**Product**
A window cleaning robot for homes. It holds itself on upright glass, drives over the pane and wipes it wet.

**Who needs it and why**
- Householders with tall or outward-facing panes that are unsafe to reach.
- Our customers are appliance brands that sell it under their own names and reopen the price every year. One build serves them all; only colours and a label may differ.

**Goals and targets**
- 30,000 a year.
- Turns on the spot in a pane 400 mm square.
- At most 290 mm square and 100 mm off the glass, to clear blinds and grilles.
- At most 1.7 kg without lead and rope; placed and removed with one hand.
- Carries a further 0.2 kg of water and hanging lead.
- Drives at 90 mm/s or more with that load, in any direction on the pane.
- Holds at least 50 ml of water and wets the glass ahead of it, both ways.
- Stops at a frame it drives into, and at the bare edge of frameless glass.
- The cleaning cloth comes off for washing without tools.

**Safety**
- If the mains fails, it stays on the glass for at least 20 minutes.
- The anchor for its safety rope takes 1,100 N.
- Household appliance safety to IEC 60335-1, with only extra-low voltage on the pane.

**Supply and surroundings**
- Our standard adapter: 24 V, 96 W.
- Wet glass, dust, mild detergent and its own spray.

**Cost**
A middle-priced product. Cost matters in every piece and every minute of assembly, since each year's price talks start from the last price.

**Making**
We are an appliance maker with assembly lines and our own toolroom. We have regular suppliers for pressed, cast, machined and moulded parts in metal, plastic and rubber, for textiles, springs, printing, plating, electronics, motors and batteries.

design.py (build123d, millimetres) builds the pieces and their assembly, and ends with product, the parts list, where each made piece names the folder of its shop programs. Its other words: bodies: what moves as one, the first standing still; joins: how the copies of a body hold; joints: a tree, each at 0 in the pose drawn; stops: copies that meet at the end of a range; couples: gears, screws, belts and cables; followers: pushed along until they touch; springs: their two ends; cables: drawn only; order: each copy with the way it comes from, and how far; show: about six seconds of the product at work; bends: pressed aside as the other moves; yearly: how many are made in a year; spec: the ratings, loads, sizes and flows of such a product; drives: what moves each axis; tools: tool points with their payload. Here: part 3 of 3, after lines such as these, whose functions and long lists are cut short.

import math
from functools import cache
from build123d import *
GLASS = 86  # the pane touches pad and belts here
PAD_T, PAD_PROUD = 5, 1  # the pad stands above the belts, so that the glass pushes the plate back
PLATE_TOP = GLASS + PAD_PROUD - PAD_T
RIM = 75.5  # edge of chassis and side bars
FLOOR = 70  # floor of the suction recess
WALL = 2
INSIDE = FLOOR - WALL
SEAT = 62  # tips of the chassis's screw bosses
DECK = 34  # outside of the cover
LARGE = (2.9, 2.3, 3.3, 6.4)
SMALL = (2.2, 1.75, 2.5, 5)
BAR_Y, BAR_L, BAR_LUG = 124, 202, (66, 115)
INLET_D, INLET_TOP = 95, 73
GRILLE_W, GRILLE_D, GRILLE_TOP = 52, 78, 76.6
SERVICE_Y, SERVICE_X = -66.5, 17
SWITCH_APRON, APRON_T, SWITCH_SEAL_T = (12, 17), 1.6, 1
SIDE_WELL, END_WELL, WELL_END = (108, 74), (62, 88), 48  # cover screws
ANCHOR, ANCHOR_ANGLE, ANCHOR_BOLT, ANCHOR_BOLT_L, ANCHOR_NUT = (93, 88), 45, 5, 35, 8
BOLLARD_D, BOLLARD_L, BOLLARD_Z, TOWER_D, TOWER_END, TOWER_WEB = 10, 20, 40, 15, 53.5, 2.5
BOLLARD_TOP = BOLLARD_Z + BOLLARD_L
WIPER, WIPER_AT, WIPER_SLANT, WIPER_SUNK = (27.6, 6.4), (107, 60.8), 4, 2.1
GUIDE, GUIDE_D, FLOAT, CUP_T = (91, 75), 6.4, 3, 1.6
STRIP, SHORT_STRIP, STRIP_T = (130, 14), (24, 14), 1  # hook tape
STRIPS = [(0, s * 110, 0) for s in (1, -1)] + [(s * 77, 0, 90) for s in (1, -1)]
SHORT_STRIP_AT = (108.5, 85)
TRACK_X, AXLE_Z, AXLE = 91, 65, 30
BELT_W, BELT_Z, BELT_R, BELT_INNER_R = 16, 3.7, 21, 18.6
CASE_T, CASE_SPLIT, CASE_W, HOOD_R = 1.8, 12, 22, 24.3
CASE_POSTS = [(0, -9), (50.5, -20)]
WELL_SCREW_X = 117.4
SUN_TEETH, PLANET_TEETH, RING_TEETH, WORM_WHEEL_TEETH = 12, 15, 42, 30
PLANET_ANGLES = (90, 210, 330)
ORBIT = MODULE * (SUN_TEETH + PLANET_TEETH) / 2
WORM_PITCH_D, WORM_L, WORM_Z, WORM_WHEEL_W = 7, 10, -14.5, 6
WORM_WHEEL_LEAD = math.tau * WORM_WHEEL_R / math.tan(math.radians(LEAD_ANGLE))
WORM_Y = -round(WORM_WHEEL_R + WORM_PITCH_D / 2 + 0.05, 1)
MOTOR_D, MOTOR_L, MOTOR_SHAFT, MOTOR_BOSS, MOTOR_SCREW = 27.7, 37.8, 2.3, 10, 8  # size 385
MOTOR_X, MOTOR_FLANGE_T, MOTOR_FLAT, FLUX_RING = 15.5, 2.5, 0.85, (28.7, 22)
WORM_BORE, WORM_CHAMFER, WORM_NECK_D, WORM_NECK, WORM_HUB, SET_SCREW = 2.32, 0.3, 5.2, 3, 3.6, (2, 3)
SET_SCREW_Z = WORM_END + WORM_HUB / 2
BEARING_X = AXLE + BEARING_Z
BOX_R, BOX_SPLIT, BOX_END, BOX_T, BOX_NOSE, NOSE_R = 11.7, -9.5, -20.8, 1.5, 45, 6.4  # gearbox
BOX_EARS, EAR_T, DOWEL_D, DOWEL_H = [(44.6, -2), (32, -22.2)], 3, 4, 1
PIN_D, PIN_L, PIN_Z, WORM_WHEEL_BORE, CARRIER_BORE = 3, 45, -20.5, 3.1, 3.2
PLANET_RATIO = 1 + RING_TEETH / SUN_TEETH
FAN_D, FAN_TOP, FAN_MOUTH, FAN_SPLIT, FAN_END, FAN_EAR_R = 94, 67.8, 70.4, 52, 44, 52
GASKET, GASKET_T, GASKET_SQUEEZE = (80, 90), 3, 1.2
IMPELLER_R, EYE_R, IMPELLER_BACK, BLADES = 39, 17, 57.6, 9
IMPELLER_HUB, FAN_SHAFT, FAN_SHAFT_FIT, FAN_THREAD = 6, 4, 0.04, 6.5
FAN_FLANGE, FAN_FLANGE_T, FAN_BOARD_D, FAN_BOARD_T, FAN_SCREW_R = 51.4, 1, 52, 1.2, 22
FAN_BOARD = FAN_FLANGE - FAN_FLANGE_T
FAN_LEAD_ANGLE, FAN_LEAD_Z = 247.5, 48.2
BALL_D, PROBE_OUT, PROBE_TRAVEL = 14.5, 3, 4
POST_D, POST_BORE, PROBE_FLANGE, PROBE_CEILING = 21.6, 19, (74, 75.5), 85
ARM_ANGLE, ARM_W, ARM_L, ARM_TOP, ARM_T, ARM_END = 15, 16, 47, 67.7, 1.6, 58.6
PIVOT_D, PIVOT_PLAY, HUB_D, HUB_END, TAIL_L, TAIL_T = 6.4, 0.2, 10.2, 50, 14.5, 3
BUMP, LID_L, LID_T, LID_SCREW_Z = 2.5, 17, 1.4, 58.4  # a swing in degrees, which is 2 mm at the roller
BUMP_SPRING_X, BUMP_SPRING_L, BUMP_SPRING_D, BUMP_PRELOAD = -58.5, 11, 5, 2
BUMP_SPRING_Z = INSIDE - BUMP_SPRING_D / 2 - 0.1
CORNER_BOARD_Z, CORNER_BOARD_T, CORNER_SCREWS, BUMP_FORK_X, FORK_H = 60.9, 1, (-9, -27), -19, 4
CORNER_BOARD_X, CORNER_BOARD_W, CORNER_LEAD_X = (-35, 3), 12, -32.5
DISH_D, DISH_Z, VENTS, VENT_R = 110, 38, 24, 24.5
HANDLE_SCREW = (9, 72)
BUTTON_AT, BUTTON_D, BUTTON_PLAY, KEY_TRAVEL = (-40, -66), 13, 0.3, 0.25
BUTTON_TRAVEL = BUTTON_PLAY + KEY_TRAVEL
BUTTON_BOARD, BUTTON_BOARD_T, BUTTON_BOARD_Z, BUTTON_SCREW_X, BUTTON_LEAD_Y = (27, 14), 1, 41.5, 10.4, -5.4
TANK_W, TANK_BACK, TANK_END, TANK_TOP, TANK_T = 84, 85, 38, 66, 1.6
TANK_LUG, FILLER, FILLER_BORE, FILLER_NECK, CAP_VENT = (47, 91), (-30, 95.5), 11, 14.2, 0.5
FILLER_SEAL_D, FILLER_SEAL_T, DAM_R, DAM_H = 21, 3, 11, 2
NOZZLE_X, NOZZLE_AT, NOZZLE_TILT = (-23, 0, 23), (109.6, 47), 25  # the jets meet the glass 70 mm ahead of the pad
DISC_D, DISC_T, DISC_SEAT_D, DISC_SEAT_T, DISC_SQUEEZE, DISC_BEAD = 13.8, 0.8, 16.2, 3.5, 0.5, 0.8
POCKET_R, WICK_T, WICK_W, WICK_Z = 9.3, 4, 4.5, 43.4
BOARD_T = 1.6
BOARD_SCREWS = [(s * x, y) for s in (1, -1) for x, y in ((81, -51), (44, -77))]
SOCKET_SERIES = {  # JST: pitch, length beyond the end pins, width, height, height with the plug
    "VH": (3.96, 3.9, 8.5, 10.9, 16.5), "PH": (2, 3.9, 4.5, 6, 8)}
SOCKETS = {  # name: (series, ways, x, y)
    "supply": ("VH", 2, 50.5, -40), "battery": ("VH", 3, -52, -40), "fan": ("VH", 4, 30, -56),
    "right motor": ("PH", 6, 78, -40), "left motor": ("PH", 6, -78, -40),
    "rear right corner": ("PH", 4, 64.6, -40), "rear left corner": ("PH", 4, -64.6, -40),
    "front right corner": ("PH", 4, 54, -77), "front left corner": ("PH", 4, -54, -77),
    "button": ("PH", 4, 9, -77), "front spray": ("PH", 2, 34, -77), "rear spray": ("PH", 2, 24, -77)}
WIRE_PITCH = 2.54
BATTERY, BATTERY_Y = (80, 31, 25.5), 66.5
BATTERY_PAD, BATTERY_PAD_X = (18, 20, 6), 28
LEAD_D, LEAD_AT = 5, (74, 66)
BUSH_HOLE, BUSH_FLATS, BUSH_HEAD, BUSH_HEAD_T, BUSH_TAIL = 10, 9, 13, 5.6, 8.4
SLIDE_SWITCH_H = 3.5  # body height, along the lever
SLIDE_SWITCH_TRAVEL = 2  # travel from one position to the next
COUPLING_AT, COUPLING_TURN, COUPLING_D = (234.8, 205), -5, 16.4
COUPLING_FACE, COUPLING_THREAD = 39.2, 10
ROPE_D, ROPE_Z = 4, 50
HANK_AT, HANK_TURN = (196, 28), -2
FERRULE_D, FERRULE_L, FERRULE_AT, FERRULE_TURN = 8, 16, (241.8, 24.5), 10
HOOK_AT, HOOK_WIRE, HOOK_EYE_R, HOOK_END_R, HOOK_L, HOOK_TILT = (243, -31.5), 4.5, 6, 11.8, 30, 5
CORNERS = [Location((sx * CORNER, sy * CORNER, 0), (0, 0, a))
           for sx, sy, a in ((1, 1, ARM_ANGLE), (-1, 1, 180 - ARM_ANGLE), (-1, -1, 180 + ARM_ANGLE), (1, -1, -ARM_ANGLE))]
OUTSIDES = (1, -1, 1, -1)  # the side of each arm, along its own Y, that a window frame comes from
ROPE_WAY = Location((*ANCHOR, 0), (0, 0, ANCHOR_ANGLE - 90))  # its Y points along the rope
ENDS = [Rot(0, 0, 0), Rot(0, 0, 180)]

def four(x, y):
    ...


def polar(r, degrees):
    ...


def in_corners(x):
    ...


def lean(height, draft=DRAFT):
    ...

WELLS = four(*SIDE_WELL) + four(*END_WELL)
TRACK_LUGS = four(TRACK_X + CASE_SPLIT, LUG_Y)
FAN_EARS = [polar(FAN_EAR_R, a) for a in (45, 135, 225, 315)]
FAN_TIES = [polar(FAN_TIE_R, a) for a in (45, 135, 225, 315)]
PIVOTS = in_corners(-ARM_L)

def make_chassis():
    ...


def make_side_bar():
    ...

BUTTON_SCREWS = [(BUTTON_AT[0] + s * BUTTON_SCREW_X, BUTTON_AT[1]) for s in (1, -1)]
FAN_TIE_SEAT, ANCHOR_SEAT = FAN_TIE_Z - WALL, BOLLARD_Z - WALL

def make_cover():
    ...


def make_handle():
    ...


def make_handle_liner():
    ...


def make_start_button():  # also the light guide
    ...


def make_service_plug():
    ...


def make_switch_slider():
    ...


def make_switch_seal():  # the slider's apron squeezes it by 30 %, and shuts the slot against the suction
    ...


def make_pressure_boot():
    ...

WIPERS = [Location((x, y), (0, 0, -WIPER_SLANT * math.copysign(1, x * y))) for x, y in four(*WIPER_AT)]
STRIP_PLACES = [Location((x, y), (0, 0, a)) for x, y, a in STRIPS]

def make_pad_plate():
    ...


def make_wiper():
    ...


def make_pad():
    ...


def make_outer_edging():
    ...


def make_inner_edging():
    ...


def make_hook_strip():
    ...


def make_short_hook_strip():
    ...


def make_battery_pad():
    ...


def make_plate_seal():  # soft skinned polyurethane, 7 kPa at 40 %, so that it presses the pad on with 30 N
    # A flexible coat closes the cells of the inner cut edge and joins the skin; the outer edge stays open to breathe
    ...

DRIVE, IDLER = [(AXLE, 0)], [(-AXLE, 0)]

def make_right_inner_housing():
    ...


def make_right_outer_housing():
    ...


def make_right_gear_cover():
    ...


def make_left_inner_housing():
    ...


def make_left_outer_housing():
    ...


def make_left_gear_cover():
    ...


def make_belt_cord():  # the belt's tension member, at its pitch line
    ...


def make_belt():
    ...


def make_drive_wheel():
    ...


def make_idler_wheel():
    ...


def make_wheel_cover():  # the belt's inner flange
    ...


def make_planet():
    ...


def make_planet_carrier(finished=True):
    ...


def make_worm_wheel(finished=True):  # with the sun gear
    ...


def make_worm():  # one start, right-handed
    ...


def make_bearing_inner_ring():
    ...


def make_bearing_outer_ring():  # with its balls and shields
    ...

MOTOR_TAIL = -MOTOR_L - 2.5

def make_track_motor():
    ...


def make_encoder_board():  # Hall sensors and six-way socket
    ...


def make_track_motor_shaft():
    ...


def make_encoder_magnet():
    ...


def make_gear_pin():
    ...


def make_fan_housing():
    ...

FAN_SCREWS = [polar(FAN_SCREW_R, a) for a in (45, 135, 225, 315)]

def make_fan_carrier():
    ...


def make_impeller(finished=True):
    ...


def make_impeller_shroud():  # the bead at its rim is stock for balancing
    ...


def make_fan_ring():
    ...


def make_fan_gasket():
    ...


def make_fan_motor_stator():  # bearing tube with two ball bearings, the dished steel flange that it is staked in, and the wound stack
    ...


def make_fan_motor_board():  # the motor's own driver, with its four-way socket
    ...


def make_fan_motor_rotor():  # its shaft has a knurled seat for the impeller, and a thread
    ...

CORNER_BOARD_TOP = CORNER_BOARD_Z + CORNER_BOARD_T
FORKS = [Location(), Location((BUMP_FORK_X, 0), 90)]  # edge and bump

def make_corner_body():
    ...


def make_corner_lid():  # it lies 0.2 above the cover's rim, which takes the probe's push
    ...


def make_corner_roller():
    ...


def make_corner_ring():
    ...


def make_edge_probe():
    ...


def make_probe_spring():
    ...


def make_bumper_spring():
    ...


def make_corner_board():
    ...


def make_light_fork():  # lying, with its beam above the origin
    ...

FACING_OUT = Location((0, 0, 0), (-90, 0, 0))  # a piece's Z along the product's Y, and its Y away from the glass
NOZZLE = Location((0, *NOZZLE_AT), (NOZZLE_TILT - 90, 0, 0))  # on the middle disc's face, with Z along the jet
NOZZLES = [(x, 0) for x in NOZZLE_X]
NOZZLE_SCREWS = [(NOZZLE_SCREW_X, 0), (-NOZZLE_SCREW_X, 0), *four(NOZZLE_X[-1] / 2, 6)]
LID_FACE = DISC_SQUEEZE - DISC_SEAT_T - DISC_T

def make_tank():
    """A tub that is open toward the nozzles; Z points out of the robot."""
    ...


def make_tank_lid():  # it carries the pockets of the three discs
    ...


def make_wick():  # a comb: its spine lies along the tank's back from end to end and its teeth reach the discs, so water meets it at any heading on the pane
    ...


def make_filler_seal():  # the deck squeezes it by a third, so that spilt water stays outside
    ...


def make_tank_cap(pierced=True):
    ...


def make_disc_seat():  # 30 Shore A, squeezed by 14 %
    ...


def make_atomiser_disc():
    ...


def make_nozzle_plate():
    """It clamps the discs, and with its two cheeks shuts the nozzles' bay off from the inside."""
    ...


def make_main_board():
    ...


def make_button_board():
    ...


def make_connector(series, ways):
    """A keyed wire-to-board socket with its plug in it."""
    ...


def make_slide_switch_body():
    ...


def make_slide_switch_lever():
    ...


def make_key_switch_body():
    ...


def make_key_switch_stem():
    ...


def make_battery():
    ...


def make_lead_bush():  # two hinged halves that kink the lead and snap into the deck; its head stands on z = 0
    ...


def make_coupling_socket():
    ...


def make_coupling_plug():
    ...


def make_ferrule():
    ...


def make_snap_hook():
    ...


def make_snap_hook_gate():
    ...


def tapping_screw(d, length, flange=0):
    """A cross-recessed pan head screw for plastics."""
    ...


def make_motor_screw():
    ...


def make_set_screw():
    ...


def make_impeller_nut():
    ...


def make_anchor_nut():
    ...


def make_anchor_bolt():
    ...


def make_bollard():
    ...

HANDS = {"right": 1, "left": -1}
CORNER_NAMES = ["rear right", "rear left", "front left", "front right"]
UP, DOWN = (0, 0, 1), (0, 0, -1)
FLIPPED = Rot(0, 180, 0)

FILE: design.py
def on_track(s, x=0, y=0, z=0, turn=0):
    """A place in the right (1) or left (-1) track module."""
    return Plane((s * TRACK_X, 0, AXLE_Z), (0, s, 0), (s, 0, 0)).location * Location((s * x, y, z), (0, 0, turn))


def on_worm_axis(s, x):
    return on_track(s) * Plane((s * x, WORM_Y, WORM_Z), (0, 1, 0), (s, 0, 0)).location


def heads_up(places, z):
    return [Pos(x, y, z) for x, y in places]


def heads_down(places, z):
    return [Pos(x, y, z) * FLIPPED for x, y in places]


def on_tanks(places, along, ends=ENDS):
    return [end * NOZZLE * Pos(x, y, along) for end in ends for x, y in places]


def planet_place(s, angle):
    x, y = polar(ORBIT, angle)
    return on_track(s, AXLE) * Location((x, y, CASE_T + 0.2), (0, 0, angle - 90))


BOARD_TOP = SEAT - BOARD_T
BATTERY_END = INSIDE - BATTERY[2]
COUPLING = Location((*COUPLING_AT, COUPLING_D / 2), (0, 0, COUPLING_TURN)) * Rot(0, 90, 0)
HOOK = Location((*HOOK_AT, HOOK_WIRE / 2 + HOOK_END_R * math.sin(math.radians(HOOK_TILT))), (HOOK_TILT, 0, 0))
FERRULES = [ROPE_WAY * Pos(0, 24, ROPE_Z) * FACING_OUT, Location((*FERRULE_AT, FERRULE_D / 2), (0, 0, FERRULE_TURN)) * FACING_OUT]

SCREWS = {  # piece: {what it holds: places}
    "Screw 2.9x8": {
        "tracks": heads_down(TRACK_LUGS, SEAT - WALL), "tanks": heads_down(four(*TANK_LUG), SEAT - WALL),
        "board": heads_down(BOARD_SCREWS, BOARD_TOP), "bars": heads_up(four(*BAR_LUG), FLOOR + WALL), "dish": heads_down(FAN_TIES, FAN_TIE_SEAT),
        **{hand: [on_track(s, x, y, CASE_W + CASE_T) for x, y in IDLER + CASE_POSTS] for hand, s in HANDS.items()}},
    "Screw 2.9x11": {
        "cover": heads_up(WELLS, WELL_END + WALL), "handle": heads_up(four(*HANDLE_SCREW), DECK + WALL), "fan": heads_down(FAN_EARS, FAN_SPLIT - WALL)},
    "Flange screw": {
        "plate": heads_up(four(*GUIDE), GRILLE_TOP), "corners": heads_down(PIVOTS, HUB_END - 0.1)},
    "Screw 2.2x8": {
        **{hand: [on_track(s, x, y, BOX_SPLIT - EAR_T) * FLIPPED for x, y in BOX_EARS] for hand, s in HANDS.items()},
        **{name: [corner * Pos(CORNER_SCREWS[0], 0, LID_SCREW_Z) * FLIPPED] for name, corner in zip(CORNER_NAMES, CORNERS)}},
    "Screw 2.2x6.5": {
        "wells": heads_up([(WELL_SCREW_X, 0), (-WELL_SCREW_X, 0)], FLOOR), "fan": heads_down(FAN_SCREWS, FAN_BOARD - FAN_BOARD_T),
        "button": heads_up(BUTTON_SCREWS, BUTTON_BOARD_Z + BUTTON_BOARD_T),
        "rear tank": on_tanks(NOZZLE_SCREWS, DISC_BEAD + WALL, ENDS[:1]), "front tank": on_tanks(NOZZLE_SCREWS, DISC_BEAD + WALL, ENDS[1:]),
        **{name: [corner * Pos(CORNER_SCREWS[1], 0, CORNER_BOARD_Z) * FLIPPED] for name, corner in zip(CORNER_NAMES, CORNERS)}},
    "Motor screw": {hand: [on_worm_axis(s, MOTOR_X + MOTOR_FLANGE_T) * Pos(x, 0) for x in (MOTOR_SCREW, -MOTOR_SCREW)] for hand, s in HANDS.items()}}


def screw_places(piece):
    return [place for places in SCREWS[piece].values() for place in places]


def screws(piece, holds):
    """The names of the copies of that screw which hold this."""
    owners = [key for key, places in SCREWS[piece].items() for _ in places]
    return [f"{piece}-{k}" for k, key in enumerate(owners, 1) if key == holds]


def socket_places(series, ways):
    return [Pos(x, y, BOARD_TOP) * FLIPPED for kind, n, x, y in SOCKETS.values() if (kind, n) == (series, ways)]


def copies(piece, count, first=1):
    return [f"{piece}-{k}" for k in range(first, first + count)]


# ======== Cables

def xyz(v):
    return [round(c, 3) for c in Vector(v)]


def single_core(d, finish, points, start="frame"):
    """A core along straight runs, bent round a little more than three diameters."""
    points = [Vector(p) for p in points]
    ways = [(b - a).normalized() for a, b in zip(points, points[1:])]
    through = [(points[0], ways[0])]
    for p, a, b in zip(points[1:], ways, ways[1:]):
        reach = 3.1 * d * math.tan(math.radians(a.get_angle(b)) / 2)
        through += [(p - a * reach, a), (p + b * reach, b)]
    through.append((points[-1], ways[-1]))
    kept = [t for t, after in zip(through, through[1:]) if (t[0] - after[0]).length > 1 or t is through[0]] + through[-1:]
    return {"d": d, "finish": finish, "through": [[start if k == 0 else "frame", xyz(p), xyz(way)] for k, (p, way) in enumerate(kept)]}


def harness(d, colours, points, fans, start="frame"):
    """Cores that lie in a bundle along the points, and fan out by so much a core at the two ends."""
    points, count = [Vector(p) for p in points], len(colours)
    ways = [(b - a).normalized() for a, b in zip(points, points[1:])]
    cores = []
    for k, colour in enumerate(colours):
        off = Plane(points[0], z_dir=ways[0]).x_dir.rotate(Axis((0, 0, 0), ways[0]), 360 * k / count) * (0.52 * d / math.sin(math.pi / count))
        run = []
        for p, a, b in zip(points[1:], ways, ways[1:]):
            mitre = (a + b).normalized()
            run.append(p + off - a * (off.dot(mitre) / a.dot(mitre)))
            off -= mitre * (2 * off.dot(mitre))
        first, last = (end + Vector(fan) * (k - (count - 1) / 2) for end, fan in zip((points[0], points[-1]), fans))
        if abs(ways[-2].dot(Vector(fans[1]).normalized())) < 0.5:  # a last run across the plug spreads on its way there
            run[-1] = points[-2] + last - points[-1]
        cores.append(single_core(d, f"{colour} plastic", [first, *run, last], start))
    return cores


def cord(d, finish, points):
    """A cord that flows through its points."""
    points = [Vector(p) for p in points]
    ways = [(b - a).normalized() for a, b in zip(points, points[1:])]
    return {"d": d, "finish": finish, "through": [["frame", xyz(p), xyz((a + b).normalized())] for p, a, b in zip(points, ways[:1] + ways, ways + ways[-1:])]}

def plugged(socket, d, colours, fan, points, z, start="frame"):
    """A harness whose last run lies at height z, and rises from there into its plug."""
    series, _, x, y = SOCKETS[socket]
    return harness(d, colours.split(), [*points, (x, y, z), (x, y, BOARD_TOP - SOCKET_SERIES[series][-1])], (fan, (-SOCKET_SERIES[series][0], 0, 0)), start)


HANK_LOOPS = [  # rear end, front end, half width of the loops, half width at the waist, layer
    (66, -72, 19, 6.3, 0), (58, -62, 14, 2.1, 0), (70, -77, 21, 10.5, 1), (62, -69, 16, 6.3, 1), (50, -44, 4.5, 2.1, 1),
    (72, -72, 19, 10.5, 2), (66, -64, 15, 6.3, 2), (54, -50, 6.5, 2.1, 2), (69, -64, 14.5, 6.3, 3), (61, -53, 9.5, 2.1, 3)]
HANK_WRAPS, HANK_WAIST = 5, (15, 12)


def rope_points():
    r, hank, wrap = ROPE_D / 2, Location(HANK_AT, (0, 0, HANK_TURN)), (BOLLARD_D + ROPE_D) / 2 + 0.3
    eye = [(0, 28), (0, 16), *[polar(wrap, a) for a in range(30, -211, -60)], (0, 16), (0, 32), (0, 36)]
    points = [(ROPE_WAY * Pos(u, v, ROPE_Z)).position for u, v in eye]
    points += [(123, 122, 45), (121, 138, 30), (124, 151, 17), (136, 153, 12), (148, 142, 9), (160, 123, 4), (166.5, 99, r), (170, 78, r), (178, 57, 3)]
    wound = []
    for rear, front, wide, waist, layer in HANK_LOOPS:
        high, low = (layer + 1.5) * (ROPE_D + 0.2), r + layer * (ROPE_D + 0.8)
        for s, end in ((-1, front), (1, rear)):
            turn, flare = end - s * wide, (wide + waist) / 2
            wound += [(s * waist, 0, high), (s * flare, turn / 2, (high + low) / 2), (s * wide, turn, low), (s * 0.7 * wide, end - s * 0.3 * wide, low), (0, end, low),
                      (-s * 0.7 * wide, end - s * 0.3 * wide, low), (-s * wide, turn, low), (-s * flare, turn / 2, (high + low) / 2)]
    for k in range(6 * HANK_WRAPS + 4):
        u, v = polar(1, 150 - 60 * k)
        wound.append((HANK_WAIST[0] * u, -12 + k * ROPE_D / 6, r + HANK_WAIST[1] * (1 + v)))
    points += [(hank * Pos(p)).position for p in wound]
    ends = [(FERRULES[1] * Pos(0, 0, z)).position for z in (FERRULE_L / 2, -FERRULE_L / 2)]
    bar = (HOOK * Pos(0, HOOK_L + HOOK_EYE_R + 1)).position
    loop_points = [bar + Vector(0, *polar(HOOK_WIRE / 2 + r + 0.2, a)) for a in (90, 150, 210, 270)]
    return points + [(215, 49, 3), (228, 47, r), (237, 39, 3), *ends, *loop_points, ends[1], (ends[0] + ends[1]) / 2]


def spray_leads(s, socket, onward, level_z):
    """The discs of the rear (1) or front (-1) edge in parallel, and their lead to the board."""
    def at(x, up):
        _, y, z = (NOZZLE * Pos(x, -up, -DISC_T / 2)).position
        return x, s * y, z

    rim, clear, x, side = DISC_D / 2, POCKET_R + 3, NOZZLE_X[-1] + 0.75, TANK_W / 2 + 4
    fan = Vector(0, s * polar(0.7, NOZZLE_TILT)[0], polar(0.7, NOZZLE_TILT)[1])
    links = [core for a, b in zip(NOZZLE_X, NOZZLE_X[1:])
             for core in harness(0.7, ["white", "grey"], [at(a + 0.75, rim), at(a + 0.75, clear), at(b - 0.75, clear), at(b - 0.75, rim)], (fan, fan))]
    return links + plugged(socket, 0.7, "white grey", fan, [at(x, rim), at(x, clear), at(side, clear), (side, s * 100, 45), *onward], level_z)


def corner_lead(k, *onward):
    (x, y), name = in_corners(CORNER_LEAD_X)[k], CORNER_NAMES[k]
    fan = CORNERS[k].y_axis.direction * -WIRE_PITCH
    return plugged(f"{name} corner", 0.9, "red yellow green black", fan, [(x, y, CORNER_BOARD_Z), (x, y, 44), *onward], 44, f"{name} bumper")


def cables():
    """The leads of supply and button are long enough to be plugged in with the cover held 90 mm off the chassis."""
    lead = [(*LEAD_AT, DECK + BUSH_TAIL), (*LEAD_AT, DECK), (*LEAD_AT, DECK - BUSH_HEAD_T), (74.1, 66.3, 24), (74.9, 69, 16.5), (76.8, 75.5, 10.4), (79.3, 84, 8), (82, 94, 8.5), (93, 130, 16), (104, 154, 23), (114, 165, 20),
            (123, 181, 15), (137, 199, 10), (159, 212, 5), (181, 216, 4), (207, 211, 6), (COUPLING * Pos(0, 0, -10)).position, COUPLING.position]
    motor_end, motor_z = MOTOR_X + MOTOR_TAIL - 5.6, AXLE_Z + WORM_Y - 10.6
    fan_way = [(*polar(r, FAN_LEAD_ANGLE), z) for r, z in ((FAN_BOARD_D / 2 - 2, 46.7), (32, 46.7), (41, FAN_LEAD_Z), (58, FAN_LEAD_Z))]
    button = (BUTTON_AT[0], BUTTON_AT[1] + BUTTON_LEAD_Y)
    return [
        cord(ROPE_D, "#8e9092 rubber", rope_points()),
        cord(LEAD_D, "#96989a rubber", lead),
        *plugged("supply", 1.6, "red black", (0, 1.7, 0), [lead[0], (*LEAD_AT, 51), (62, 76, 51), (52.5, 70, 49), (52.5, 50, 42), (52.5, -5, 42), (50.5, -25, 38.6)], 38.6),
        *plugged("battery", 1.6, "red white black", (0, 2, 0), [(-BATTERY[0] / 2, BATTERY_Y, 50), (-54, BATTERY_Y, 50), (-52.5, 36, 42), (-52.5, -5, 42), (-52, -25, 38.6)], 38.6),
        *plugged("fan", 1.5, "red black blue yellow", (*polar(1.8, FAN_LEAD_ANGLE - 90), 0), [*fan_way, (-8, -66, 43), (18, -75, 42), (28, -71, 40)], 38.9),
        *[core for hand, s in HANDS.items()
          for core in plugged(f"{hand} motor", 1, "red white black blue green yellow", (-1.5, 0, 0), [(s * (TRACK_X + WORM_Z), motor_end, motor_z)], motor_z)],
        *corner_lead(0, (84, 56, 44), (58, 48, 47), (58, -26, 47)), *corner_lead(1, (-84, 56, 44), (-58, 48, 47), (-58, -26, 47)),
        *corner_lead(2, (-74, -77, 44)), *corner_lead(3, (74, -77, 44)),
        *plugged("button", 0.8, "green white red black", (-WIRE_PITCH, 0, 0),
                 [(*button, BUTTON_BOARD_Z + BUTTON_BOARD_T), (*button, 49), (-84, button[1], 49), (-84, -61, 49), (-32, -61, 49), (-20, -77, 48)], 48),
        *spray_leads(1, "rear spray", [(46, 60, 45), (54, 36, 52), (54, -20, 52), (57, -30, 52), (57, -48, 52), (42, -70, 46)], 46), *spray_leads(-1, "front spray", [(46, -79, 45)], 45)]


if __name__ == "__main__":
    side_bar, wiper, hook_strip, short_hook_strip = make_side_bar(), make_wiper(), make_hook_strip(), make_short_hook_strip()
    belt, belt_cord, drive_wheel, idler_wheel, wheel_cover = make_belt(), make_belt_cord(), make_drive_wheel(), make_idler_wheel(), make_wheel_cover()
    planet, planet_carrier, worm_wheel, worm, gear_pin = make_planet(), make_planet_carrier(), make_worm_wheel(), make_worm(), make_gear_pin()
    motor, motor_shaft, encoder_board, encoder_magnet = make_track_motor(), make_track_motor_shaft(), make_encoder_board(), make_encoder_magnet()
    corner_body, corner_lid, roller, ring, probe = make_corner_body(), make_corner_lid(), make_corner_roller(), make_corner_ring(), make_edge_probe()
    probe_spring, bumper_spring, corner_board, fork = make_probe_spring(), make_bumper_spring(), make_corner_board(), make_light_fork()
    tank, tank_lid, tank_cap, nozzle_plate = make_tank(), make_tank_lid(), make_tank_cap(), make_nozzle_plate()
    disc_seat, disc, battery_pad, ferrule = make_disc_seat(), make_atomiser_disc(), make_battery_pad(), make_ferrule()
    plugs = {(series, ways): make_connector(series, ways) for series, ways, _, _ in SOCKETS.values()}
    large_8, large_11, flanged, motor_screw = tapping_screw(LARGE[0], 8), tapping_screw(LARGE[0], 11), tapping_screw(LARGE[0], 6.5, 10), make_motor_screw()
    small_8, small_6 = tapping_screw(SMALL[0], 8), tapping_screw(SMALL[0], 6.5)
    inner_ring, outer_ring, filler_seal = make_bearing_inner_ring(), make_bearing_outer_ring(), make_filler_seal()
    set_screw, wick, sides = make_set_screw(), make_wick(), HANDS.values()
    assembly = Compound(children=[
        Location() * make_chassis(),  # Chassis-1
        *[end * side_bar for end in ENDS],  # Side bar
        Location() * make_cover(),  # Cover-1
        Location() * make_handle(),  # Handle-1
        Location() * make_handle_liner(),  # Handle liner-1
        Pos(*BUTTON_AT, DECK) * make_start_button(),  # Start button-1
        Pos(*BUTTON_AT, BUTTON_BOARD_Z + BUTTON_BOARD_T) * FLIPPED * make_button_board(),  # Button board-1
        Pos(*BUTTON_AT, BUTTON_BOARD_Z) * FLIPPED * make_key_switch_body(),  # Key switch-1
        Pos(*BUTTON_AT, BUTTON_BOARD_Z) * FLIPPED * make_key_switch_stem(),  # Key switch stem-1
        Pos(-SERVICE_X, SERVICE_Y, FLOOR) * make_service_plug(),  # Service plug-1
        Pos(0, SERVICE_Y - SLIDE_SWITCH_TRAVEL / 2, SEAT + SLIDE_SWITCH_H + 0.2) * make_switch_slider(),  # Switch slider-1
        Pos(0, SERVICE_Y, INSIDE - SWITCH_SEAL_T) * make_switch_seal(),  # Switch seal-1
        Pos(SERVICE_X, SERVICE_Y, SEAT - 0.4) * make_pressure_boot(),  # Pressure boot-1
        Location() * make_pad_plate(),  # Pad plate-1
        Pos(0, 0, FLOOR) * make_plate_seal(),  # Plate seal-1
        *[Pos(0, 0, PLATE_TOP - WIPER_SUNK) * place * wiper for place in WIPERS],  # Wiper
        *[Pos(0, 0, PLATE_TOP - STRIP_T) * place * hook_strip for place in STRIP_PLACES],  # Hook strip
        *[Pos(x, y, PLATE_TOP - STRIP_T) * short_hook_strip for x, y in four(*SHORT_STRIP_AT)],  # Short hook strip
        Pos(0, 0, PLATE_TOP) * make_pad(),  # Pad-1
        Pos(0, 0, PLATE_TOP) * make_outer_edging(),  # Outer edging-1
        Pos(0, 0, PLATE_TOP) * make_inner_edging(),  # Inner edging-1
        on_track(1) * make_right_inner_housing(),  # Right inner housing-1
        on_track(-1) * make_left_inner_housing(),  # Left inner housing-1
        on_track(1) * make_right_outer_housing(),  # Right outer housing-1
        on_track(-1) * make_left_outer_housing(),  # Left outer housing-1
        on_track(1) * make_right_gear_cover(),  # Right gear cover-1
        on_track(-1) * make_left_gear_cover(),  # Left gear cover-1
        *[on_track(s, z=BELT_Z) * belt for s in sides],  # Belt
        *[on_track(s, z=BELT_Z) * belt_cord for s in sides],  # Belt cord
        *[on_track(s, AXLE) * drive_wheel for s in sides],  # Drive wheel
        *[on_track(s, -AXLE) * idler_wheel for s in sides],  # Idler wheel
        *[on_track(s, x) * wheel_cover for s in sides for x in (AXLE, -AXLE)],  # Wheel cover
        *[on_track(s, AXLE) * planet_carrier for s in sides],  # Planet carrier
        *[planet_place(s, a) * planet for s in sides for a in PLANET_ANGLES],  # Planet
        *[on_track(s, AXLE) * worm_wheel for s in sides],  # Worm wheel
        *[on_track(s, AXLE, z=PIN_Z) * gear_pin for s in sides],  # Gear pin
        *[on_worm_axis(s, AXLE) * worm for s in sides],  # Worm
        *[on_worm_axis(s, BEARING_X) * inner_ring for s in sides],  # Bearing inner ring
        *[on_worm_axis(s, BEARING_X) * outer_ring for s in sides],  # Bearing outer ring
        *[on_worm_axis(s, AXLE) * Location((MOTOR_FLAT + SET_SCREW[1], 0, SET_SCREW_Z), (0, 90, 0)) * set_screw for s in sides],  # Set screw
        *[on_worm_axis(s, MOTOR_X) * motor for s in sides],  # Track motor
        *[on_worm_axis(s, MOTOR_X) * motor_shaft for s in sides],  # Track motor shaft
        *[on_worm_axis(s, MOTOR_X) * encoder_board for s in sides],  # Encoder board
        *[on_worm_axis(s, MOTOR_X) * encoder_magnet for s in sides],  # Encoder magnet
        Pos(0, 0, INLET_TOP - WALL - GASKET_T) * make_fan_gasket(),  # Fan gasket-1
        Location() * make_fan_housing(),  # Fan housing-1
        Location() * make_fan_carrier(),  # Fan carrier-1
        Location() * make_fan_ring(),  # Fan ring-1
        Location() * make_impeller(),  # Impeller-1
        Location() * make_impeller_shroud(),  # Impeller shroud-1
        Pos(0, 0, IMPELLER_BACK + IMPELLER_HUB) * make_impeller_nut(),  # Impeller nut-1
        Location() * make_fan_motor_stator(),  # Fan motor stator-1
        Location() * make_fan_motor_board(),  # Fan motor board-1
        Location() * make_fan_motor_rotor(),  # Fan motor rotor-1
        *[corner * corner_body for corner in CORNERS],  # Corner body
        *[corner * corner_lid for corner in CORNERS],  # Corner lid
        *[corner * roller for corner in CORNERS],  # Corner roller
        *[corner * ring for corner in CORNERS],  # Corner ring
        *[corner * probe for corner in CORNERS],  # Edge probe
        *[corner * Pos(0, 0, ARM_TOP) * probe_spring for corner in CORNERS],  # Probe spring
        *[corner * Location((BUMP_SPRING_X, s * TAIL_T / 2, BUMP_SPRING_Z), (-90 * s, 0, 0)) * bumper_spring for corner, s in zip(CORNERS, OUTSIDES)],  # Bumper spring
        *[corner * Pos(0, 0, CORNER_BOARD_Z) * corner_board for corner in CORNERS],  # Corner board
        *[corner * Pos(0, 0, CORNER_BOARD_TOP) * place * fork for corner in CORNERS for place in FORKS],  # Light fork
        *[end * FACING_OUT * tank for end in ENDS],  # Tank
        *[end * Pos(0, 0, WICK_Z) * wick for end in ENDS],  # Wick
        *[end * NOZZLE * tank_lid for end in ENDS],  # Tank lid
        *[end * Pos(*FILLER, TANK_END + lean(NOZZLE_AT[0] - FILLER[1]) - FILLER_SEAL_T) * filler_seal for end in ENDS],  # Filler seal
        *[end * Pos(*FILLER, DECK) * tank_cap for end in ENDS],  # Tank cap
        *[place * disc_seat for place in on_tanks(NOZZLES, LID_FACE)],  # Disc seat
        *[place * disc for place in on_tanks(NOZZLES, -DISC_T)],  # Atomiser disc
        *[end * NOZZLE * nozzle_plate for end in ENDS],  # Nozzle plate
        Pos(0, 0, SEAT) * FLIPPED * make_main_board(),  # Main board-1
        Location((0, SERVICE_Y, SEAT), (0, 0, 90)) * make_slide_switch_body(),  # Battery switch-1
        Location((0, SERVICE_Y, SEAT), (0, 0, 90)) * make_slide_switch_lever(),  # Battery switch lever-1
        *[place * plugs["VH", 2] for place in socket_places("VH", 2)],  # Connector VH2
        *[place * plugs["VH", 3] for place in socket_places("VH", 3)],  # Connector VH3
        *[place * plugs["VH", 4] for place in socket_places("VH", 4)],  # Connector VH4
        *[place * plugs["PH", 2] for place in socket_places("PH", 2)],  # Connector PH2
        *[place * plugs["PH", 4] for place in socket_places("PH", 4)],  # Connector PH4
        *[place * plugs["PH", 6] for place in socket_places("PH", 6)],  # Connector PH6
        Pos(0, BATTERY_Y, BATTERY_END) * make_battery(),  # Battery-1
        *[Pos(s * BATTERY_PAD_X, BATTERY_Y, BATTERY_END - BATTERY_PAD[2]) * battery_pad for s in sides],  # Battery pad
        Pos(*LEAD_AT, DECK) * FLIPPED * make_lead_bush(),  # Lead bush-1
        Pos(*ANCHOR, BOLLARD_Z) * make_bollard(),  # Bollard-1
        Pos(*ANCHOR, ANCHOR_SEAT) * FLIPPED * make_anchor_bolt(),  # Anchor bolt-1
        Pos(*ANCHOR, BOLLARD_TOP + TOWER_WEB) * make_anchor_nut(),  # Anchor nut-1
        COUPLING * make_coupling_socket(),  # Coupling socket-1
        COUPLING * make_coupling_plug(),  # Coupling plug-1
        *[place * ferrule for place in FERRULES],  # Ferrule
        HOOK * make_snap_hook(),  # Snap hook-1
        HOOK * make_snap_hook_gate(),  # Snap hook gate-1
        *[place * large_8 for place in screw_places("Screw 2.9x8")],  # Screw 2.9x8
        *[place * large_11 for place in screw_places("Screw 2.9x11")],  # Screw 2.9x11
        *[place * flanged for place in screw_places("Flange screw")],  # Flange screw
        *[place * small_8 for place in screw_places("Screw 2.2x8")],  # Screw 2.2x8
        *[place * small_6 for place in screw_places("Screw 2.2x6.5")],  # Screw 2.2x6.5
        *[place * motor_screw for place in screw_places("Motor screw")],  # Motor screw
    ])


# ======== The product

GREY, DARK, WHITE = "#a6a8aa plastic", "#4a4d50 plastic", "#eceded plastic"
MADE = {  # name: (material, finish)
    "Chassis": ("ABS", GREY), "Side bar": ("ABS", GREY), "Cover": ("ABS", WHITE), "Handle": ("ABS", GREY), "Handle liner": ("ABS", GREY),
    "Start button": ("PC", "clear"), "Service plug": ("silicone", "#a6a8aa rubber"), "Switch slider": ("ABS", "#77797b plastic"),
    "Pressure boot": ("silicone", "black rubber"), "Pad plate": ("ABS", GREY), "Plate seal": ("foam", "black foam"),
    "Switch seal": ("foam", "black foam"), "Wick": ("felt", "white felt"), "Wiper": ("TPE", "#9c9ea0 rubber"),
    "Hook strip": ("fabric", "black fabric"), "Short hook strip": ("fabric", "black fabric"), "Pad": ("fabric", "white fabric"),
    **{f"{hand} {part}": ("PA6-GF30", DARK) for hand in ("Right", "Left") for part in ("inner housing", "outer housing", "gear cover")},
    "Belt": ("rubber EPDM", "#202327 rubber"), "Drive wheel": ("acetal (POM)", GREY), "Idler wheel": ("acetal (POM)", GREY), "Wheel cover": ("acetal (POM)", DARK),
    "Planet carrier": ("PA6-GF30", "black plastic"), "Planet": ("acetal (POM)", WHITE), "Worm wheel": ("acetal (POM)", WHITE), "Worm": ("brass C360", "brass"),
    "Fan gasket": ("foam", "black foam"), "Fan housing": ("ABS", "black plastic"), "Fan carrier": ("PA6-GF30", "#d6c050 plastic"), "Fan ring": ("rubber EPDM", "black rubber"),
    "Impeller": ("PA6-GF30", "black plastic"), "Impeller shroud": ("PA6-GF30", "black plastic"),
    "Corner body": ("ABS", GREY), "Corner lid": ("ABS", GREY), "Corner roller": ("acetal (POM)", GREY), "Corner ring": ("ABS", "#0872bd plastic"),
    "Edge probe": ("acetal (POM)", "#9c9ea0 plastic"), "Probe spring": ("stainless steel 304", "stainless steel"), "Bumper spring": ("stainless steel 304", "stainless steel"),
    "Tank": ("ABS", "#c4d8e4 plastic"), "Tank lid": ("ABS", "#c4d8e4 plastic"), "Tank cap": ("silicone", "#77797b rubber"), "Disc seat": ("silicone", "white rubber"),
    "Nozzle plate": ("ABS", DARK), "Filler seal": ("foam", "black foam"), "Battery pad": ("foam", "black foam"),
    "Main board": ("FR4", "green"), "Corner board": ("FR4", "green"), "Button board": ("FR4", "green")}


def bought(name, material, finish, grams, **more):
    return {"bought": name, "material": material, "finish": finish, "grams": grams, **more}


def thread(male, d, pitch, start, end):
    return {"male": male, "d": d, "pitch": pitch, "from": list(start), "to": list(end)}


TRACK_MOTOR = "brushed DC motor 385 with flux ring, 24 V, 9000 rpm, 12 mN m at 7300 rpm, stall 2.6 A, shaft 2.3 x 20 with a flat, two-channel Hall encoder"
FAN_MOTOR = "brushless fan motor 65 W, 24000 rpm from 13 to 26 V, 21 mN m, two ball bearings, flange, with speed-regulating and power-limiting driver board"
KEY_SWITCH = "tactile switch 5.2 x 5.2 x 1.5, surface mount, 3.4 N"
SLIDE_SWITCH = "slide switch SPDT, 8.5 x 3.7, 2 mm travel, lever 2"
DC_COUPLING = "inline DC coupling 5.5 x 2.1, screw-locking, 24 V 5 A"
SNAP_HOOK = "snap hook 53 x 4.5, pear-shaped, stainless"
BOUGHT = {
    "Track motor": bought(TRACK_MOTOR, "steel", "zinc steel", 81, threads=[thread(False, 2.5, 0.45, (x, 0, 0), (x, 0, -3)) for x in (MOTOR_SCREW, -MOTOR_SCREW)]),
    "Track motor shaft": bought(TRACK_MOTOR, "steel", "steel", 2), "Encoder board": bought(TRACK_MOTOR, "FR4", "green", 2.5),
    "Encoder magnet": bought(TRACK_MOTOR, "ferrite", "black", 1.7),
    "Fan motor stator": bought(FAN_MOTOR, "copper on silicon steel", "copper", 52), "Fan motor board": bought(FAN_MOTOR, "FR4", "green", 7),
    "Fan motor rotor": bought(FAN_MOTOR, "steel", "zinc steel", 31,
                              threads=[thread(True, FAN_SHAFT, 0.7, (0, 0, IMPELLER_BACK + IMPELLER_HUB - 1), (0, 0, IMPELLER_BACK + IMPELLER_HUB + FAN_THREAD))]),
    "Gear pin": bought("hardened dowel pin 3 x 45, ISO 8734", "steel", "steel", 2.5),
    "Bearing inner ring": {"bought": "BEARING 684"}, "Bearing outer ring": {"bought": "BEARING 684"},
    "Belt cord": bought("endless woven polyester cord sleeve, rubber-dipped, 15 x 0.5, 239 long", "fabric", "black fabric", 2),
    "Light fork": bought("slotted optical switch 6 x 4 x 5, 3 mm gap, right-angle surface mount", "plastic", "black plastic", 0.15),
    "Atomiser disc": bought("ultrasonic mesh atomiser disc 13.8 mm, 160 kHz, 1 W", "stainless steel", "stainless steel", 0.5),
    "Key switch": bought(KEY_SWITCH, "steel", "zinc steel", 0.08), "Key switch stem": bought(KEY_SWITCH, "brass", "brass", 0.02),
    "Battery switch": bought(SLIDE_SWITCH, "zinc steel", "zinc steel", 0.24), "Battery switch lever": bought(SLIDE_SWITCH, "pom", "black plastic", 0.04),
    **{f"Connector {series}{ways}": bought(f"JST {series} {ways}-way keyed board socket with plug", "PA6", "white plastic", round(0.03 * ways * SOCKET_SERIES[series][0] ** 2 + 0.1, 1))
       for series, ways, _, _ in SOCKETS.values()},
    "Battery": bought("lithium polymer battery pack 4S, 14.8 V 1 Ah 10 C, with protection board, balancer and thermistor", "lithium cells", "blue plastic", 110),
    "Lead bush": bought("strain relief bushing, hole 10 x 9, round cord 5", "pa6", "#96989a plastic", 0.95),
    "Bollard": bought("aluminium round spacer M5 x 20, plain, outside 10", "aluminium", "aluminium", 3),
    "Anchor bolt": {"bought": "ISO7380 M5x35"}, "Anchor nut": {"bought": "ISO7040 M5"},
    **{f"Coupling {half}": bought(DC_COUPLING, "PVC", "#96989a plastic", grams, threads=[thread(male, COUPLING_THREAD, 1, (0, 0, COUPLING_FACE), (0, 0, COUPLING_FACE - length))])
       for half, male, length, grams in (("socket", False, 7, 11), ("plug", True, 6, 6))},
    "Ferrule": bought("crimp ferrule for 4 mm rope", "stainless steel", "chrome", 2.5),
    "Snap hook": bought(SNAP_HOOK, "stainless steel", "chrome", 12.5), "Snap hook gate": bought(SNAP_HOOK, "stainless steel", "chrome", 3),
    "Outer edging": bought("overlock edging 4 mm, polyester yarn, for the pad's outline", "fabric", "white fabric", 5),
    "Inner edging": bought("overlock edging 4 mm, polyester yarn, for the pad's opening", "fabric", "white fabric", 2.3),
    "Flange screw": bought("flange head screw for plastics 2.9 x 6.5, flange 10", "steel", "blackened steel", 1.1, threads=[thread(True, 2.9, -1.3, (0, 0, 0), (0, 0, -6.5))]),
    **{name: {"bought": "TAPPING " + name.split()[1]} for name in SCREWS if name.startswith("Screw")},
    # The motor screws and set screws go in with a drop of thread locker
    "Motor screw": {"bought": "ISO7045 M2.5x5"}, "Set screw": {"bought": "ISO4026 M2x3"}, "Impeller nut": {"bought": "ISO10511 M4"}}


def put(what, way=None, travel=None, **more):
    step = {"put": [what] if isinstance(what, str) else what, **more}
    return {**step, "from": list(way), "travel": travel} if way else step


def hinge(name, on, at, axis, **more):
    return {"name": name, "type": "hinge", "on": on, "moves": name, "at": xyz(at), "axis": list(axis), **more}


def slide(name, on, at, axis, travel, **more):
    return {"name": name, "type": "slide", "on": on, "moves": name, "at": xyz(at), "axis": xyz(axis), "range": [0, travel], **more}


# Every weld is ultrasonic. Energy directors and shear lips are drawn as moulded, sunk into the other piece by as much as melts.
# Every glue joint is the self-adhesive back of a foam or tape.
bodies, joins, joints, couples, stops, springs, drives, groups = {"frame": []}, [], [], [], [], [], [], []

for n, (hand, s) in enumerate(HANDS.items(), 1):
    inner, outer, gear_cover = (f"{hand.title()} {part}-1" for part in ("inner housing", "outer housing", "gear cover"))
    out, inward, across = (s, 0, 0), (-s, 0, 0), (1, 0, 0)
    covers, planets, axle = copies("Wheel cover", 2, 2 * n - 1), copies("Planet", 3, 3 * n - 2), on_track(s, AXLE, z=CASE_SPLIT).position
    bearing = [f"Bearing {ring} ring-{n}" for ring in ("inner", "outer")]
    bodies |= {f"{hand} track": [f"Drive wheel-{n}", covers[0], f"Planet carrier-{n}"], f"{hand} idler": [f"Idler wheel-{n}", covers[1]],
               f"{hand} sun": [f"Worm wheel-{n}"], f"{hand} motor": [f"Track motor shaft-{n}", f"Encoder magnet-{n}", f"Worm-{n}", f"Set screw-{n}", bearing[0]],
               **{f"{hand} planet {k}": [copy] for k, copy in enumerate(planets, 1)}}
    joins += [[covers[0], f"Drive wheel-{n}", "weld"], [covers[1], f"Idler wheel-{n}", "weld"], [bearing[0], f"Worm-{n}", "press"],
              [f"Belt-{n}", f"Belt cord-{n}", "overmould"]]
    joints += [hinge(f"{hand} track", "frame", axle, across), hinge(f"{hand} idler", "frame", on_track(s, -AXLE, z=CASE_SPLIT).position, across),
               hinge(f"{hand} sun", "frame", on_track(s, AXLE, z=WORM_Z).position, across), hinge(f"{hand} motor", "frame", on_worm_axis(s, MOTOR_X).position, (0, 1, 0)),
               *[hinge(f"{hand} planet {k}", f"{hand} track", planet_place(s, a).position, across) for k, a in enumerate(PLANET_ANGLES, 1)]]
    couples += [{"follows": f"{hand} idler", "drive": f"{hand} track", "between": [f"Idler wheel-{n}", f"Drive wheel-{n}"], "belt": f"Belt-{n}"},
                {"follows": f"{hand} sun", "drive": f"{hand} track", "ratio": PLANET_RATIO, "between": [f"Worm wheel-{n}", planets[0]], "planet": True},
                *[{"follows": f"{hand} planet {k}", "drive": f"{hand} track", "ratio": -RING_TEETH / PLANET_TEETH, "between": [copy, inner], "planet": True}
                  for k, copy in enumerate(planets, 1)],
                {"follows": f"{hand} motor", "drive": f"{hand} sun", "ratio": -WORM_WHEEL_TEETH, "between": [f"Worm-{n}", f"Worm wheel-{n}"]}]
    # 12 mN m at 7300 rpm, through 135 to 1 at 36 %, the worst of a greased worm that holds without a brake; the bridge's limit of 1 A gives the peak.
    drives.append({"joint": f"{hand} track", "by": [f"Track motor-{n}", f"Track motor shaft-{n}"], "rated": 0.56, "peak": 1.1, "speed": 324, "brake": False})
    # The worm is set with the motor's shaft in the middle of its end play, so that its thrust goes into the ball bearing.
    # Worm, gears, pin and wheel posts get 2 g of synthetic lithium grease with PTFE, for life.
    groups += [
        # The worm stands on its hub on the anvil, and a sleeve presses the bearing down to the shoulder by its inner ring.
        {"group": f"{hand} worm", "steps": [put(f"Worm-{n}"), put(bearing, (0, 1, 0), 8)]},
        {"group": f"{hand} motor", "steps": [put([f"{part}-{n}" for part in ("Track motor", "Track motor shaft", "Encoder board", "Encoder magnet")]),
                                             put(f"@{hand} worm", (0, 1, 0), 20), put(f"Set screw-{n}", UP, 14)]},
        {"group": f"{hand} belt", "steps": [put(f"Belt cord-{n}"), put(f"Belt-{n}", out, 20), put([f"Drive wheel-{n}", f"Idler wheel-{n}"], out, 25), put(covers, inward, 8)]},
        {"group": f"{hand} module", "steps": [
            put(inner), put(f"@{hand} motor", (0, -1, 0), 92), put(screws("Motor screw", hand), (0, 1, 0), 50),
            put(f"Worm wheel-{n}", inward, 38, lead=round(WORM_WHEEL_LEAD, 1), at=xyz(axle)), put(gear_cover, inward, 25), put(screws("Screw 2.2x8", hand), inward, 30),
            put(f"Gear pin-{n}", out, 50), put(planets, out, 26), put(f"Planet carrier-{n}", out, 26), put(f"@{hand} belt", out, 26), put(outer, out, 18),
            put(screws("Screw 2.9x8", hand), out, 15)]}]

for n, (name, corner, s) in enumerate(zip(CORNER_NAMES, CORNERS, OUTSIDES), 1):
    body, lid, collar, board, forks = f"Corner body-{n}", f"Corner lid-{n}", f"Corner ring-{n}", f"Corner board-{n}", copies("Light fork", 2, 2 * n - 1)
    bumper, place = f"{name} bumper", lambda x, z, y=0: xyz((corner * Pos(x, s * y, z)).position)
    bodies |= {bumper: [body, lid, collar, board, *forks, f"Probe spring-{n}", *screws("Screw 2.2x8", name), *screws("Screw 2.2x6.5", name)],
               f"{name} roller": [f"Corner roller-{n}"], f"{name} probe": [f"Edge probe-{n}"]}
    joins += [[collar, body, "weld"], *[[copy, board, "solder"] for copy in forks]]
    joints += [hinge(bumper, "frame", place(-ARM_L, ARM_END), (0, 0, -s), range=[0, BUMP]), hinge(f"{name} roller", bumper, place(0, RIM), UP),
               slide(f"{name} probe", bumper, place(0, PROBE_FLANGE[0]), DOWN, PROBE_TRAVEL)]
    stops += [{"joint": bumper, "at": 0, "between": [body, "Chassis-1"]}, {"joint": bumper, "at": BUMP, "between": [f"Corner roller-{n}", "Chassis-1"]},
              {"joint": f"{name} probe", "at": 0, "between": [f"Edge probe-{n}", collar]}, {"joint": f"{name} probe", "at": PROBE_TRAVEL, "between": [f"Edge probe-{n}", body]}]
    springs += [{"copy": f"Probe spring-{n}", "from": [bumper, place(0, ARM_TOP)], "to": [f"{name} probe", place(0, PROBE_CEILING)]},
                {"copy": f"Bumper spring-{n}", "from": [bumper, place(BUMP_SPRING_X, BUMP_SPRING_Z, TAIL_T / 2)],
                 "to": ["frame", place(BUMP_SPRING_X, BUMP_SPRING_Z, TAIL_T / 2 + BUMP_SPRING_L)]}]
    groups += [
        {"group": f"{name} sensors", "steps": [put(board), put(forks, UP, 10)]},
        {"group": f"{name} corner", "steps": [
            put(body), put(f"Corner roller-{n}", UP, 18), put(f"Probe spring-{n}", UP, 20), put(f"Edge probe-{n}", UP, 25), put(collar, UP, 16), put(f"@{name} sensors", DOWN, 20),
            put(lid, DOWN, 14), put(screws("Screw 2.2x8", name) + screws("Screw 2.2x6.5", name), DOWN, 20)]}]

for n, (end, s) in enumerate((("rear", 1), ("front", -1)), 1):
    jet = xyz((0, s * polar(1, NOZZLE_TILT)[0], polar(1, NOZZLE_TILT)[1]))
    joins += [[f"Tank lid-{n}", f"Tank-{n}", "weld"], [f"Tank cap-{n}", f"Tank-{n}", "snap"], [f"Filler seal-{n}", f"Tank-{n}", "glue"]]
    groups.append({"group": f"{end} tank", "steps": [
        put(f"Tank-{n}"), put(f"Wick-{n}", (0, s, 0), 26), put(f"Tank lid-{n}", (0, s, 0), 20),
        put(copies("Disc seat", 3, 3 * n - 2), jet, 12), put(copies("Atomiser disc", 3, 3 * n - 2), jet, 10),
        put(f"Nozzle plate-{n}", jet, 10), put(screws("Screw 2.2x6.5", f"{end} tank"), jet, 25), put(f"Filler seal-{n}", DOWN, 8)]})

CONNECTORS = [copy for kind in dict.fromkeys(socket[:2] for socket in SOCKETS.values()) for copy in copies("Connector %s%d" % kind, len(socket_places(*kind)))]
HOOK_TAPE = copies("Hook strip", len(STRIPS)) + copies("Short hook strip", 4)
CLOTH = ["Pad-1", "Outer edging-1", "Inner edging-1"]
bodies |= {"fan": ["Fan motor rotor-1", "Impeller-1", "Impeller shroud-1", "Impeller nut-1"], "pad plate": ["Pad plate-1", *copies("Wiper", 4), *HOOK_TAPE, *CLOTH],
           "start button": ["Start button-1"], "start key": ["Key switch stem-1"], "battery switch": ["Switch slider-1", "Battery switch lever-1"]}
joins += [
    ["Impeller shroud-1", "Impeller-1", "weld"], ["Fan gasket-1", "Chassis-1", "glue"], ["Plate seal-1", "Chassis-1", "glue"], ["Service plug-1", "Chassis-1", "snap"], ["Switch seal-1", "Chassis-1", "glue"],
    *[[copy, "Battery-1", "glue"] for copy in copies("Battery pad", 2)], *[[copy, "Pad plate-1", "snap"] for copy in copies("Wiper", 4)],
    *[[copy, "Pad plate-1", "glue"] for copy in HOOK_TAPE], *[[copy, "Pad-1", "sew"] for copy in CLOTH[1:]],
    *[["Pad-1", copy, "linked"] for copy in HOOK_TAPE],  # hook and loop, which peels apart for washing; the hooks aren't drawn
    *[[copy, "Main board-1", "solder"] for copy in CONNECTORS + ["Battery switch-1"]], ["Key switch-1", "Button board-1", "solder"],
    ["Fan motor stator-1", "Fan motor board-1", "solder"], ["Impeller-1", "Fan motor rotor-1", "press"], ["Lead bush-1", "Cover-1", "snap"]]
joints += [
    hinge("fan", "frame", (0, 0, FAN_BOARD), UP), slide("pad plate", "frame", (0, 0, GRILLE_TOP), DOWN, FLOAT, holds_by=["Plate seal-1", "Pad plate-1"]),
    slide("start button", "frame", (*BUTTON_AT, DECK + WALL), UP, BUTTON_TRAVEL, holds_by="hand"), slide("start key", "frame", (*BUTTON_AT, BUTTON_BOARD_Z - 1), UP, KEY_TRAVEL),
    slide("battery switch", "frame", (0, SERVICE_Y, SEAT + SLIDE_SWITCH_H), (0, 1, 0), SLIDE_SWITCH_TRAVEL)]
stops += [{"joint": "pad plate", "at": 0, "between": ["Pad plate-1", "Flange screw-1"]}, {"joint": "pad plate", "at": FLOAT, "between": ["Pad plate-1", "Chassis-1"]},
          {"joint": "start button", "at": 0, "between": ["Start button-1", "Cover-1"]}, {"joint": "start button", "at": BUTTON_TRAVEL, "between": ["Start button-1", "Key switch stem-1"]}]
drives.append({"joint": "fan", "by": ["Fan motor stator-1", "Fan motor rotor-1"], "rated": 0.021, "peak": 0.03, "speed": 144000, "brake": False})
groups += [
    {"group": "impeller", "steps": [put("Impeller-1"), put("Impeller shroud-1", UP, 10)]},
    {"group": "fan", "steps": [
        put("Fan carrier-1"), put(["Fan motor stator-1", "Fan motor board-1", "Fan motor rotor-1"], DOWN, 30), put(screws("Screw 2.2x6.5", "fan"), DOWN, 25),
        put("@impeller", UP, 15), put("Impeller nut-1", UP, 10),
        # The whole rotor is now spun in its own bearings and balanced to G6.3, at the shroud's bead and the bell; the cuts differ from fan to fan
        put("Fan housing-1", UP, 22), put("Fan ring-1", DOWN, 18)]},
    {"group": "main board", "steps": [put("Main board-1"), put(CONNECTORS, DOWN, 12), put(["Battery switch-1", "Battery switch lever-1"], UP, 8), put("Switch slider-1", UP, 6)]},
    {"group": "battery", "steps": [put("Battery-1"), put(copies("Battery pad", 2), DOWN, 8)]},
    {"group": "button board", "steps": [put("Button board-1"), put(["Key switch-1", "Key switch stem-1"], DOWN, 5)]},
    {"group": "handle", "steps": [put("Handle-1"), put("Handle liner-1", UP, 30)]},
    {"group": "cover", "steps": [
        put("Cover-1"), put("@handle", DOWN, 12), put(screws("Screw 2.9x11", "handle"), UP, 35), put("Start button-1", UP, 32), put("@button board", UP, 30),
        put(screws("Screw 2.2x6.5", "button"), UP, 30), put("Lead bush-1", DOWN, 16)]},
    {"group": "pad", "steps": [put("Pad-1"), put(CLOTH[1:], UP, 8)]}]


def cleaning(mm, steer=0):
    """Both tracks have run so far toward the front, less and more by the steering."""
    return {f"{hand} track": -round(math.degrees((mm + s * steer) / BELT_R)) for hand, s in HANDS.items()}


def on_glass(pressed):
    return {"pad plate": PAD_PROUD * pressed, **{f"{name} probe": PROBE_OUT * pressed for name in CORNER_NAMES}}


product = {
    "name": "Window cleaning robot",
    "yearly": 30000,
    "pieces": {**{name: {"folder": name.lower().replace(" ", "_"), "material": material, "finish": finish} for name, (material, finish) in MADE.items()}, **BOUGHT},
    "bodies": bodies, "joins": joins, "joints": joints, "stops": stops, "couples": couples, "springs": springs, "drives": drives,
    "followers": [{"joint": "start key", "between": ["Key switch stem-1", "Start button-1"], "toward": -1}],
    "bends": [["Plate seal-1", "Pad plate-1"], ["Switch seal-1", "Switch slider-1"]],
    "tools": [{"on": "Pad plate-1", "at": [0, 0, GLASS], "payload_kg": 0.2}],  # water and hanging lead
    # Rails. 24 V 4 A: outside adapter, coupling, two-core grey lead, supply plug (10 A), 5 A fuse, shunt. 14.8 V 5 A: battery plug (10 A), 7 A fuse, battery switch.
    #   Bus: either of them through diodes. 3.3 V 1 A: step-down converter, from the bus.
    #   16.55 V 0.5 A: charger, from 24 V, which fills the pack in 2.5 hours, ends at 50 mA, and waits for the controller and for 0 to 40 C at the pack.
    # Inlet budget: fan 2.7 A, tracks 2 x 0.56 A at their rating, one row of discs 0.12 A, logic 0.05 A. The controller reads the shunt and holds 4 A:
    #   it stops the charger, then the discs, then slows the tracks, which keep their peak torque at 60 % duty. The fan is never cut back for them.
    # Fan motor: wound for the pack, on the bus; its own driver holds the commanded speed and draws 65 W at most (2.7 A, or 5 A at 13 V); a four-way harness, plug 10 A.
    # Track motors: one DRV8871 each on the bus, limited to 1 A; encoders on 3.3 V to the controller; a six-way harness each.
    # Edge and bump forks: 3.3 V, two inputs a corner; a dark or dead fork reads as an edge or a bump. These, and the start key with its two lamps: a four-way harness each.
    # Atomiser discs: a third DRV8871, one half and one series coil for each three, two cores to each row. Gyroscope, pressure sensor, sounder and radio are on the main board.
    # There is no brake and no emergency stop: the start key or a lost corner stops the tracks, and the fan runs on.
    "cables": cables(),
    "order": [
        *groups, put("Chassis-1"), put(["Fan gasket-1", "Switch seal-1", "Pressure boot-1"], DOWN, 30), put([f"@{name} corner" for name in CORNER_NAMES], DOWN, 45),
        put(screws("Flange screw", "corners"), DOWN, 25), put(copies("Bumper spring", 4), DOWN, 30), put([f"@{hand} module" for hand in HANDS], DOWN, 45), put(screws("Screw 2.9x8", "tracks"), DOWN, 35),
        put(screws("Screw 2.2x6.5", "wells"), UP, 25), put("@fan", DOWN, 40), put(screws("Screw 2.9x11", "fan"), DOWN, 35),
        put("@main board", DOWN, 40), put(screws("Screw 2.9x8", "board"), DOWN, 40), put(["@rear tank", "@front tank", "@battery"], DOWN, 40),
        put(screws("Screw 2.9x8", "tanks"), DOWN, 40), put(["Bollard-1", "Ferrule-1"], DOWN, 30),
        put("@cover", DOWN, 35), put(screws("Screw 2.9x11", "cover"), UP, 55), put(screws("Screw 2.9x8", "dish"), DOWN, 52),
        put("Anchor nut-1", UP, 30), put("Anchor bolt-1", DOWN, 75), put(copies("Tank cap", 2), DOWN, 42), put(copies("Side bar", 2), UP, 35),
        put(screws("Screw 2.9x8", "bars"), UP, 28), put(["Plate seal-1", "Service plug-1"], UP, 25), put("Pad plate-1", UP, 18), put(screws("Flange screw", "plate"), UP, 22),
        put(copies("Wiper", 4) + HOOK_TAPE, UP, 12), put("@pad", UP, 12),
        put(["Coupling socket-1", "Coupling plug-1"], UP, 20), put("Ferrule-2", UP, 20), put(["Snap hook-1", "Snap hook gate-1"], UP, 20)],
    "show": [
        {"move": {"start button": BUTTON_TRAVEL, "fan": 360}, "seconds": 0.5},
        {"move": {"start button": 0, "fan": 1080, **on_glass(1)}, "seconds": 0.7},
        {"move": {"fan": 3600, **cleaning(200)}, "seconds": 1.8, "steady": True},
        {"move": {"fan": 4100, "front left bumper": BUMP, "front right bumper": BUMP}, "seconds": 0.4},
        {"move": {"fan": 4600, "front left bumper": 0, "front right bumper": 0, **on_glass(1), **cleaning(170)}, "seconds": 0.4},
        {"move": {"fan": 6500, **cleaning(170, 160), **{f"{name} roller": 180 for name in CORNER_NAMES}}, "seconds": 1.4, "steady": True},
        {"move": {"fan": 7900, **cleaning(290, 160)}, "seconds": 1, "steady": True},
        {"move": {"fan": 8280, **on_glass(0)}, "seconds": 0.5}],
    "spec": {"grams": 1500, "volts": 24, "watts": 96,
             "flows": [{"of": "air", "in": [0, 0, INLET_TOP], "out": [VENT_R, 0, DISH_Z + WALL / 2], "bore": 2}],
             "loads": [{"on": "Bollard-1", "newtons": 1100, "way": xyz(polar(1, ANCHOR_ANGLE)), "at": [*ANCHOR, ROPE_Z]}]},  # the rope stops a fall of twice its length
}
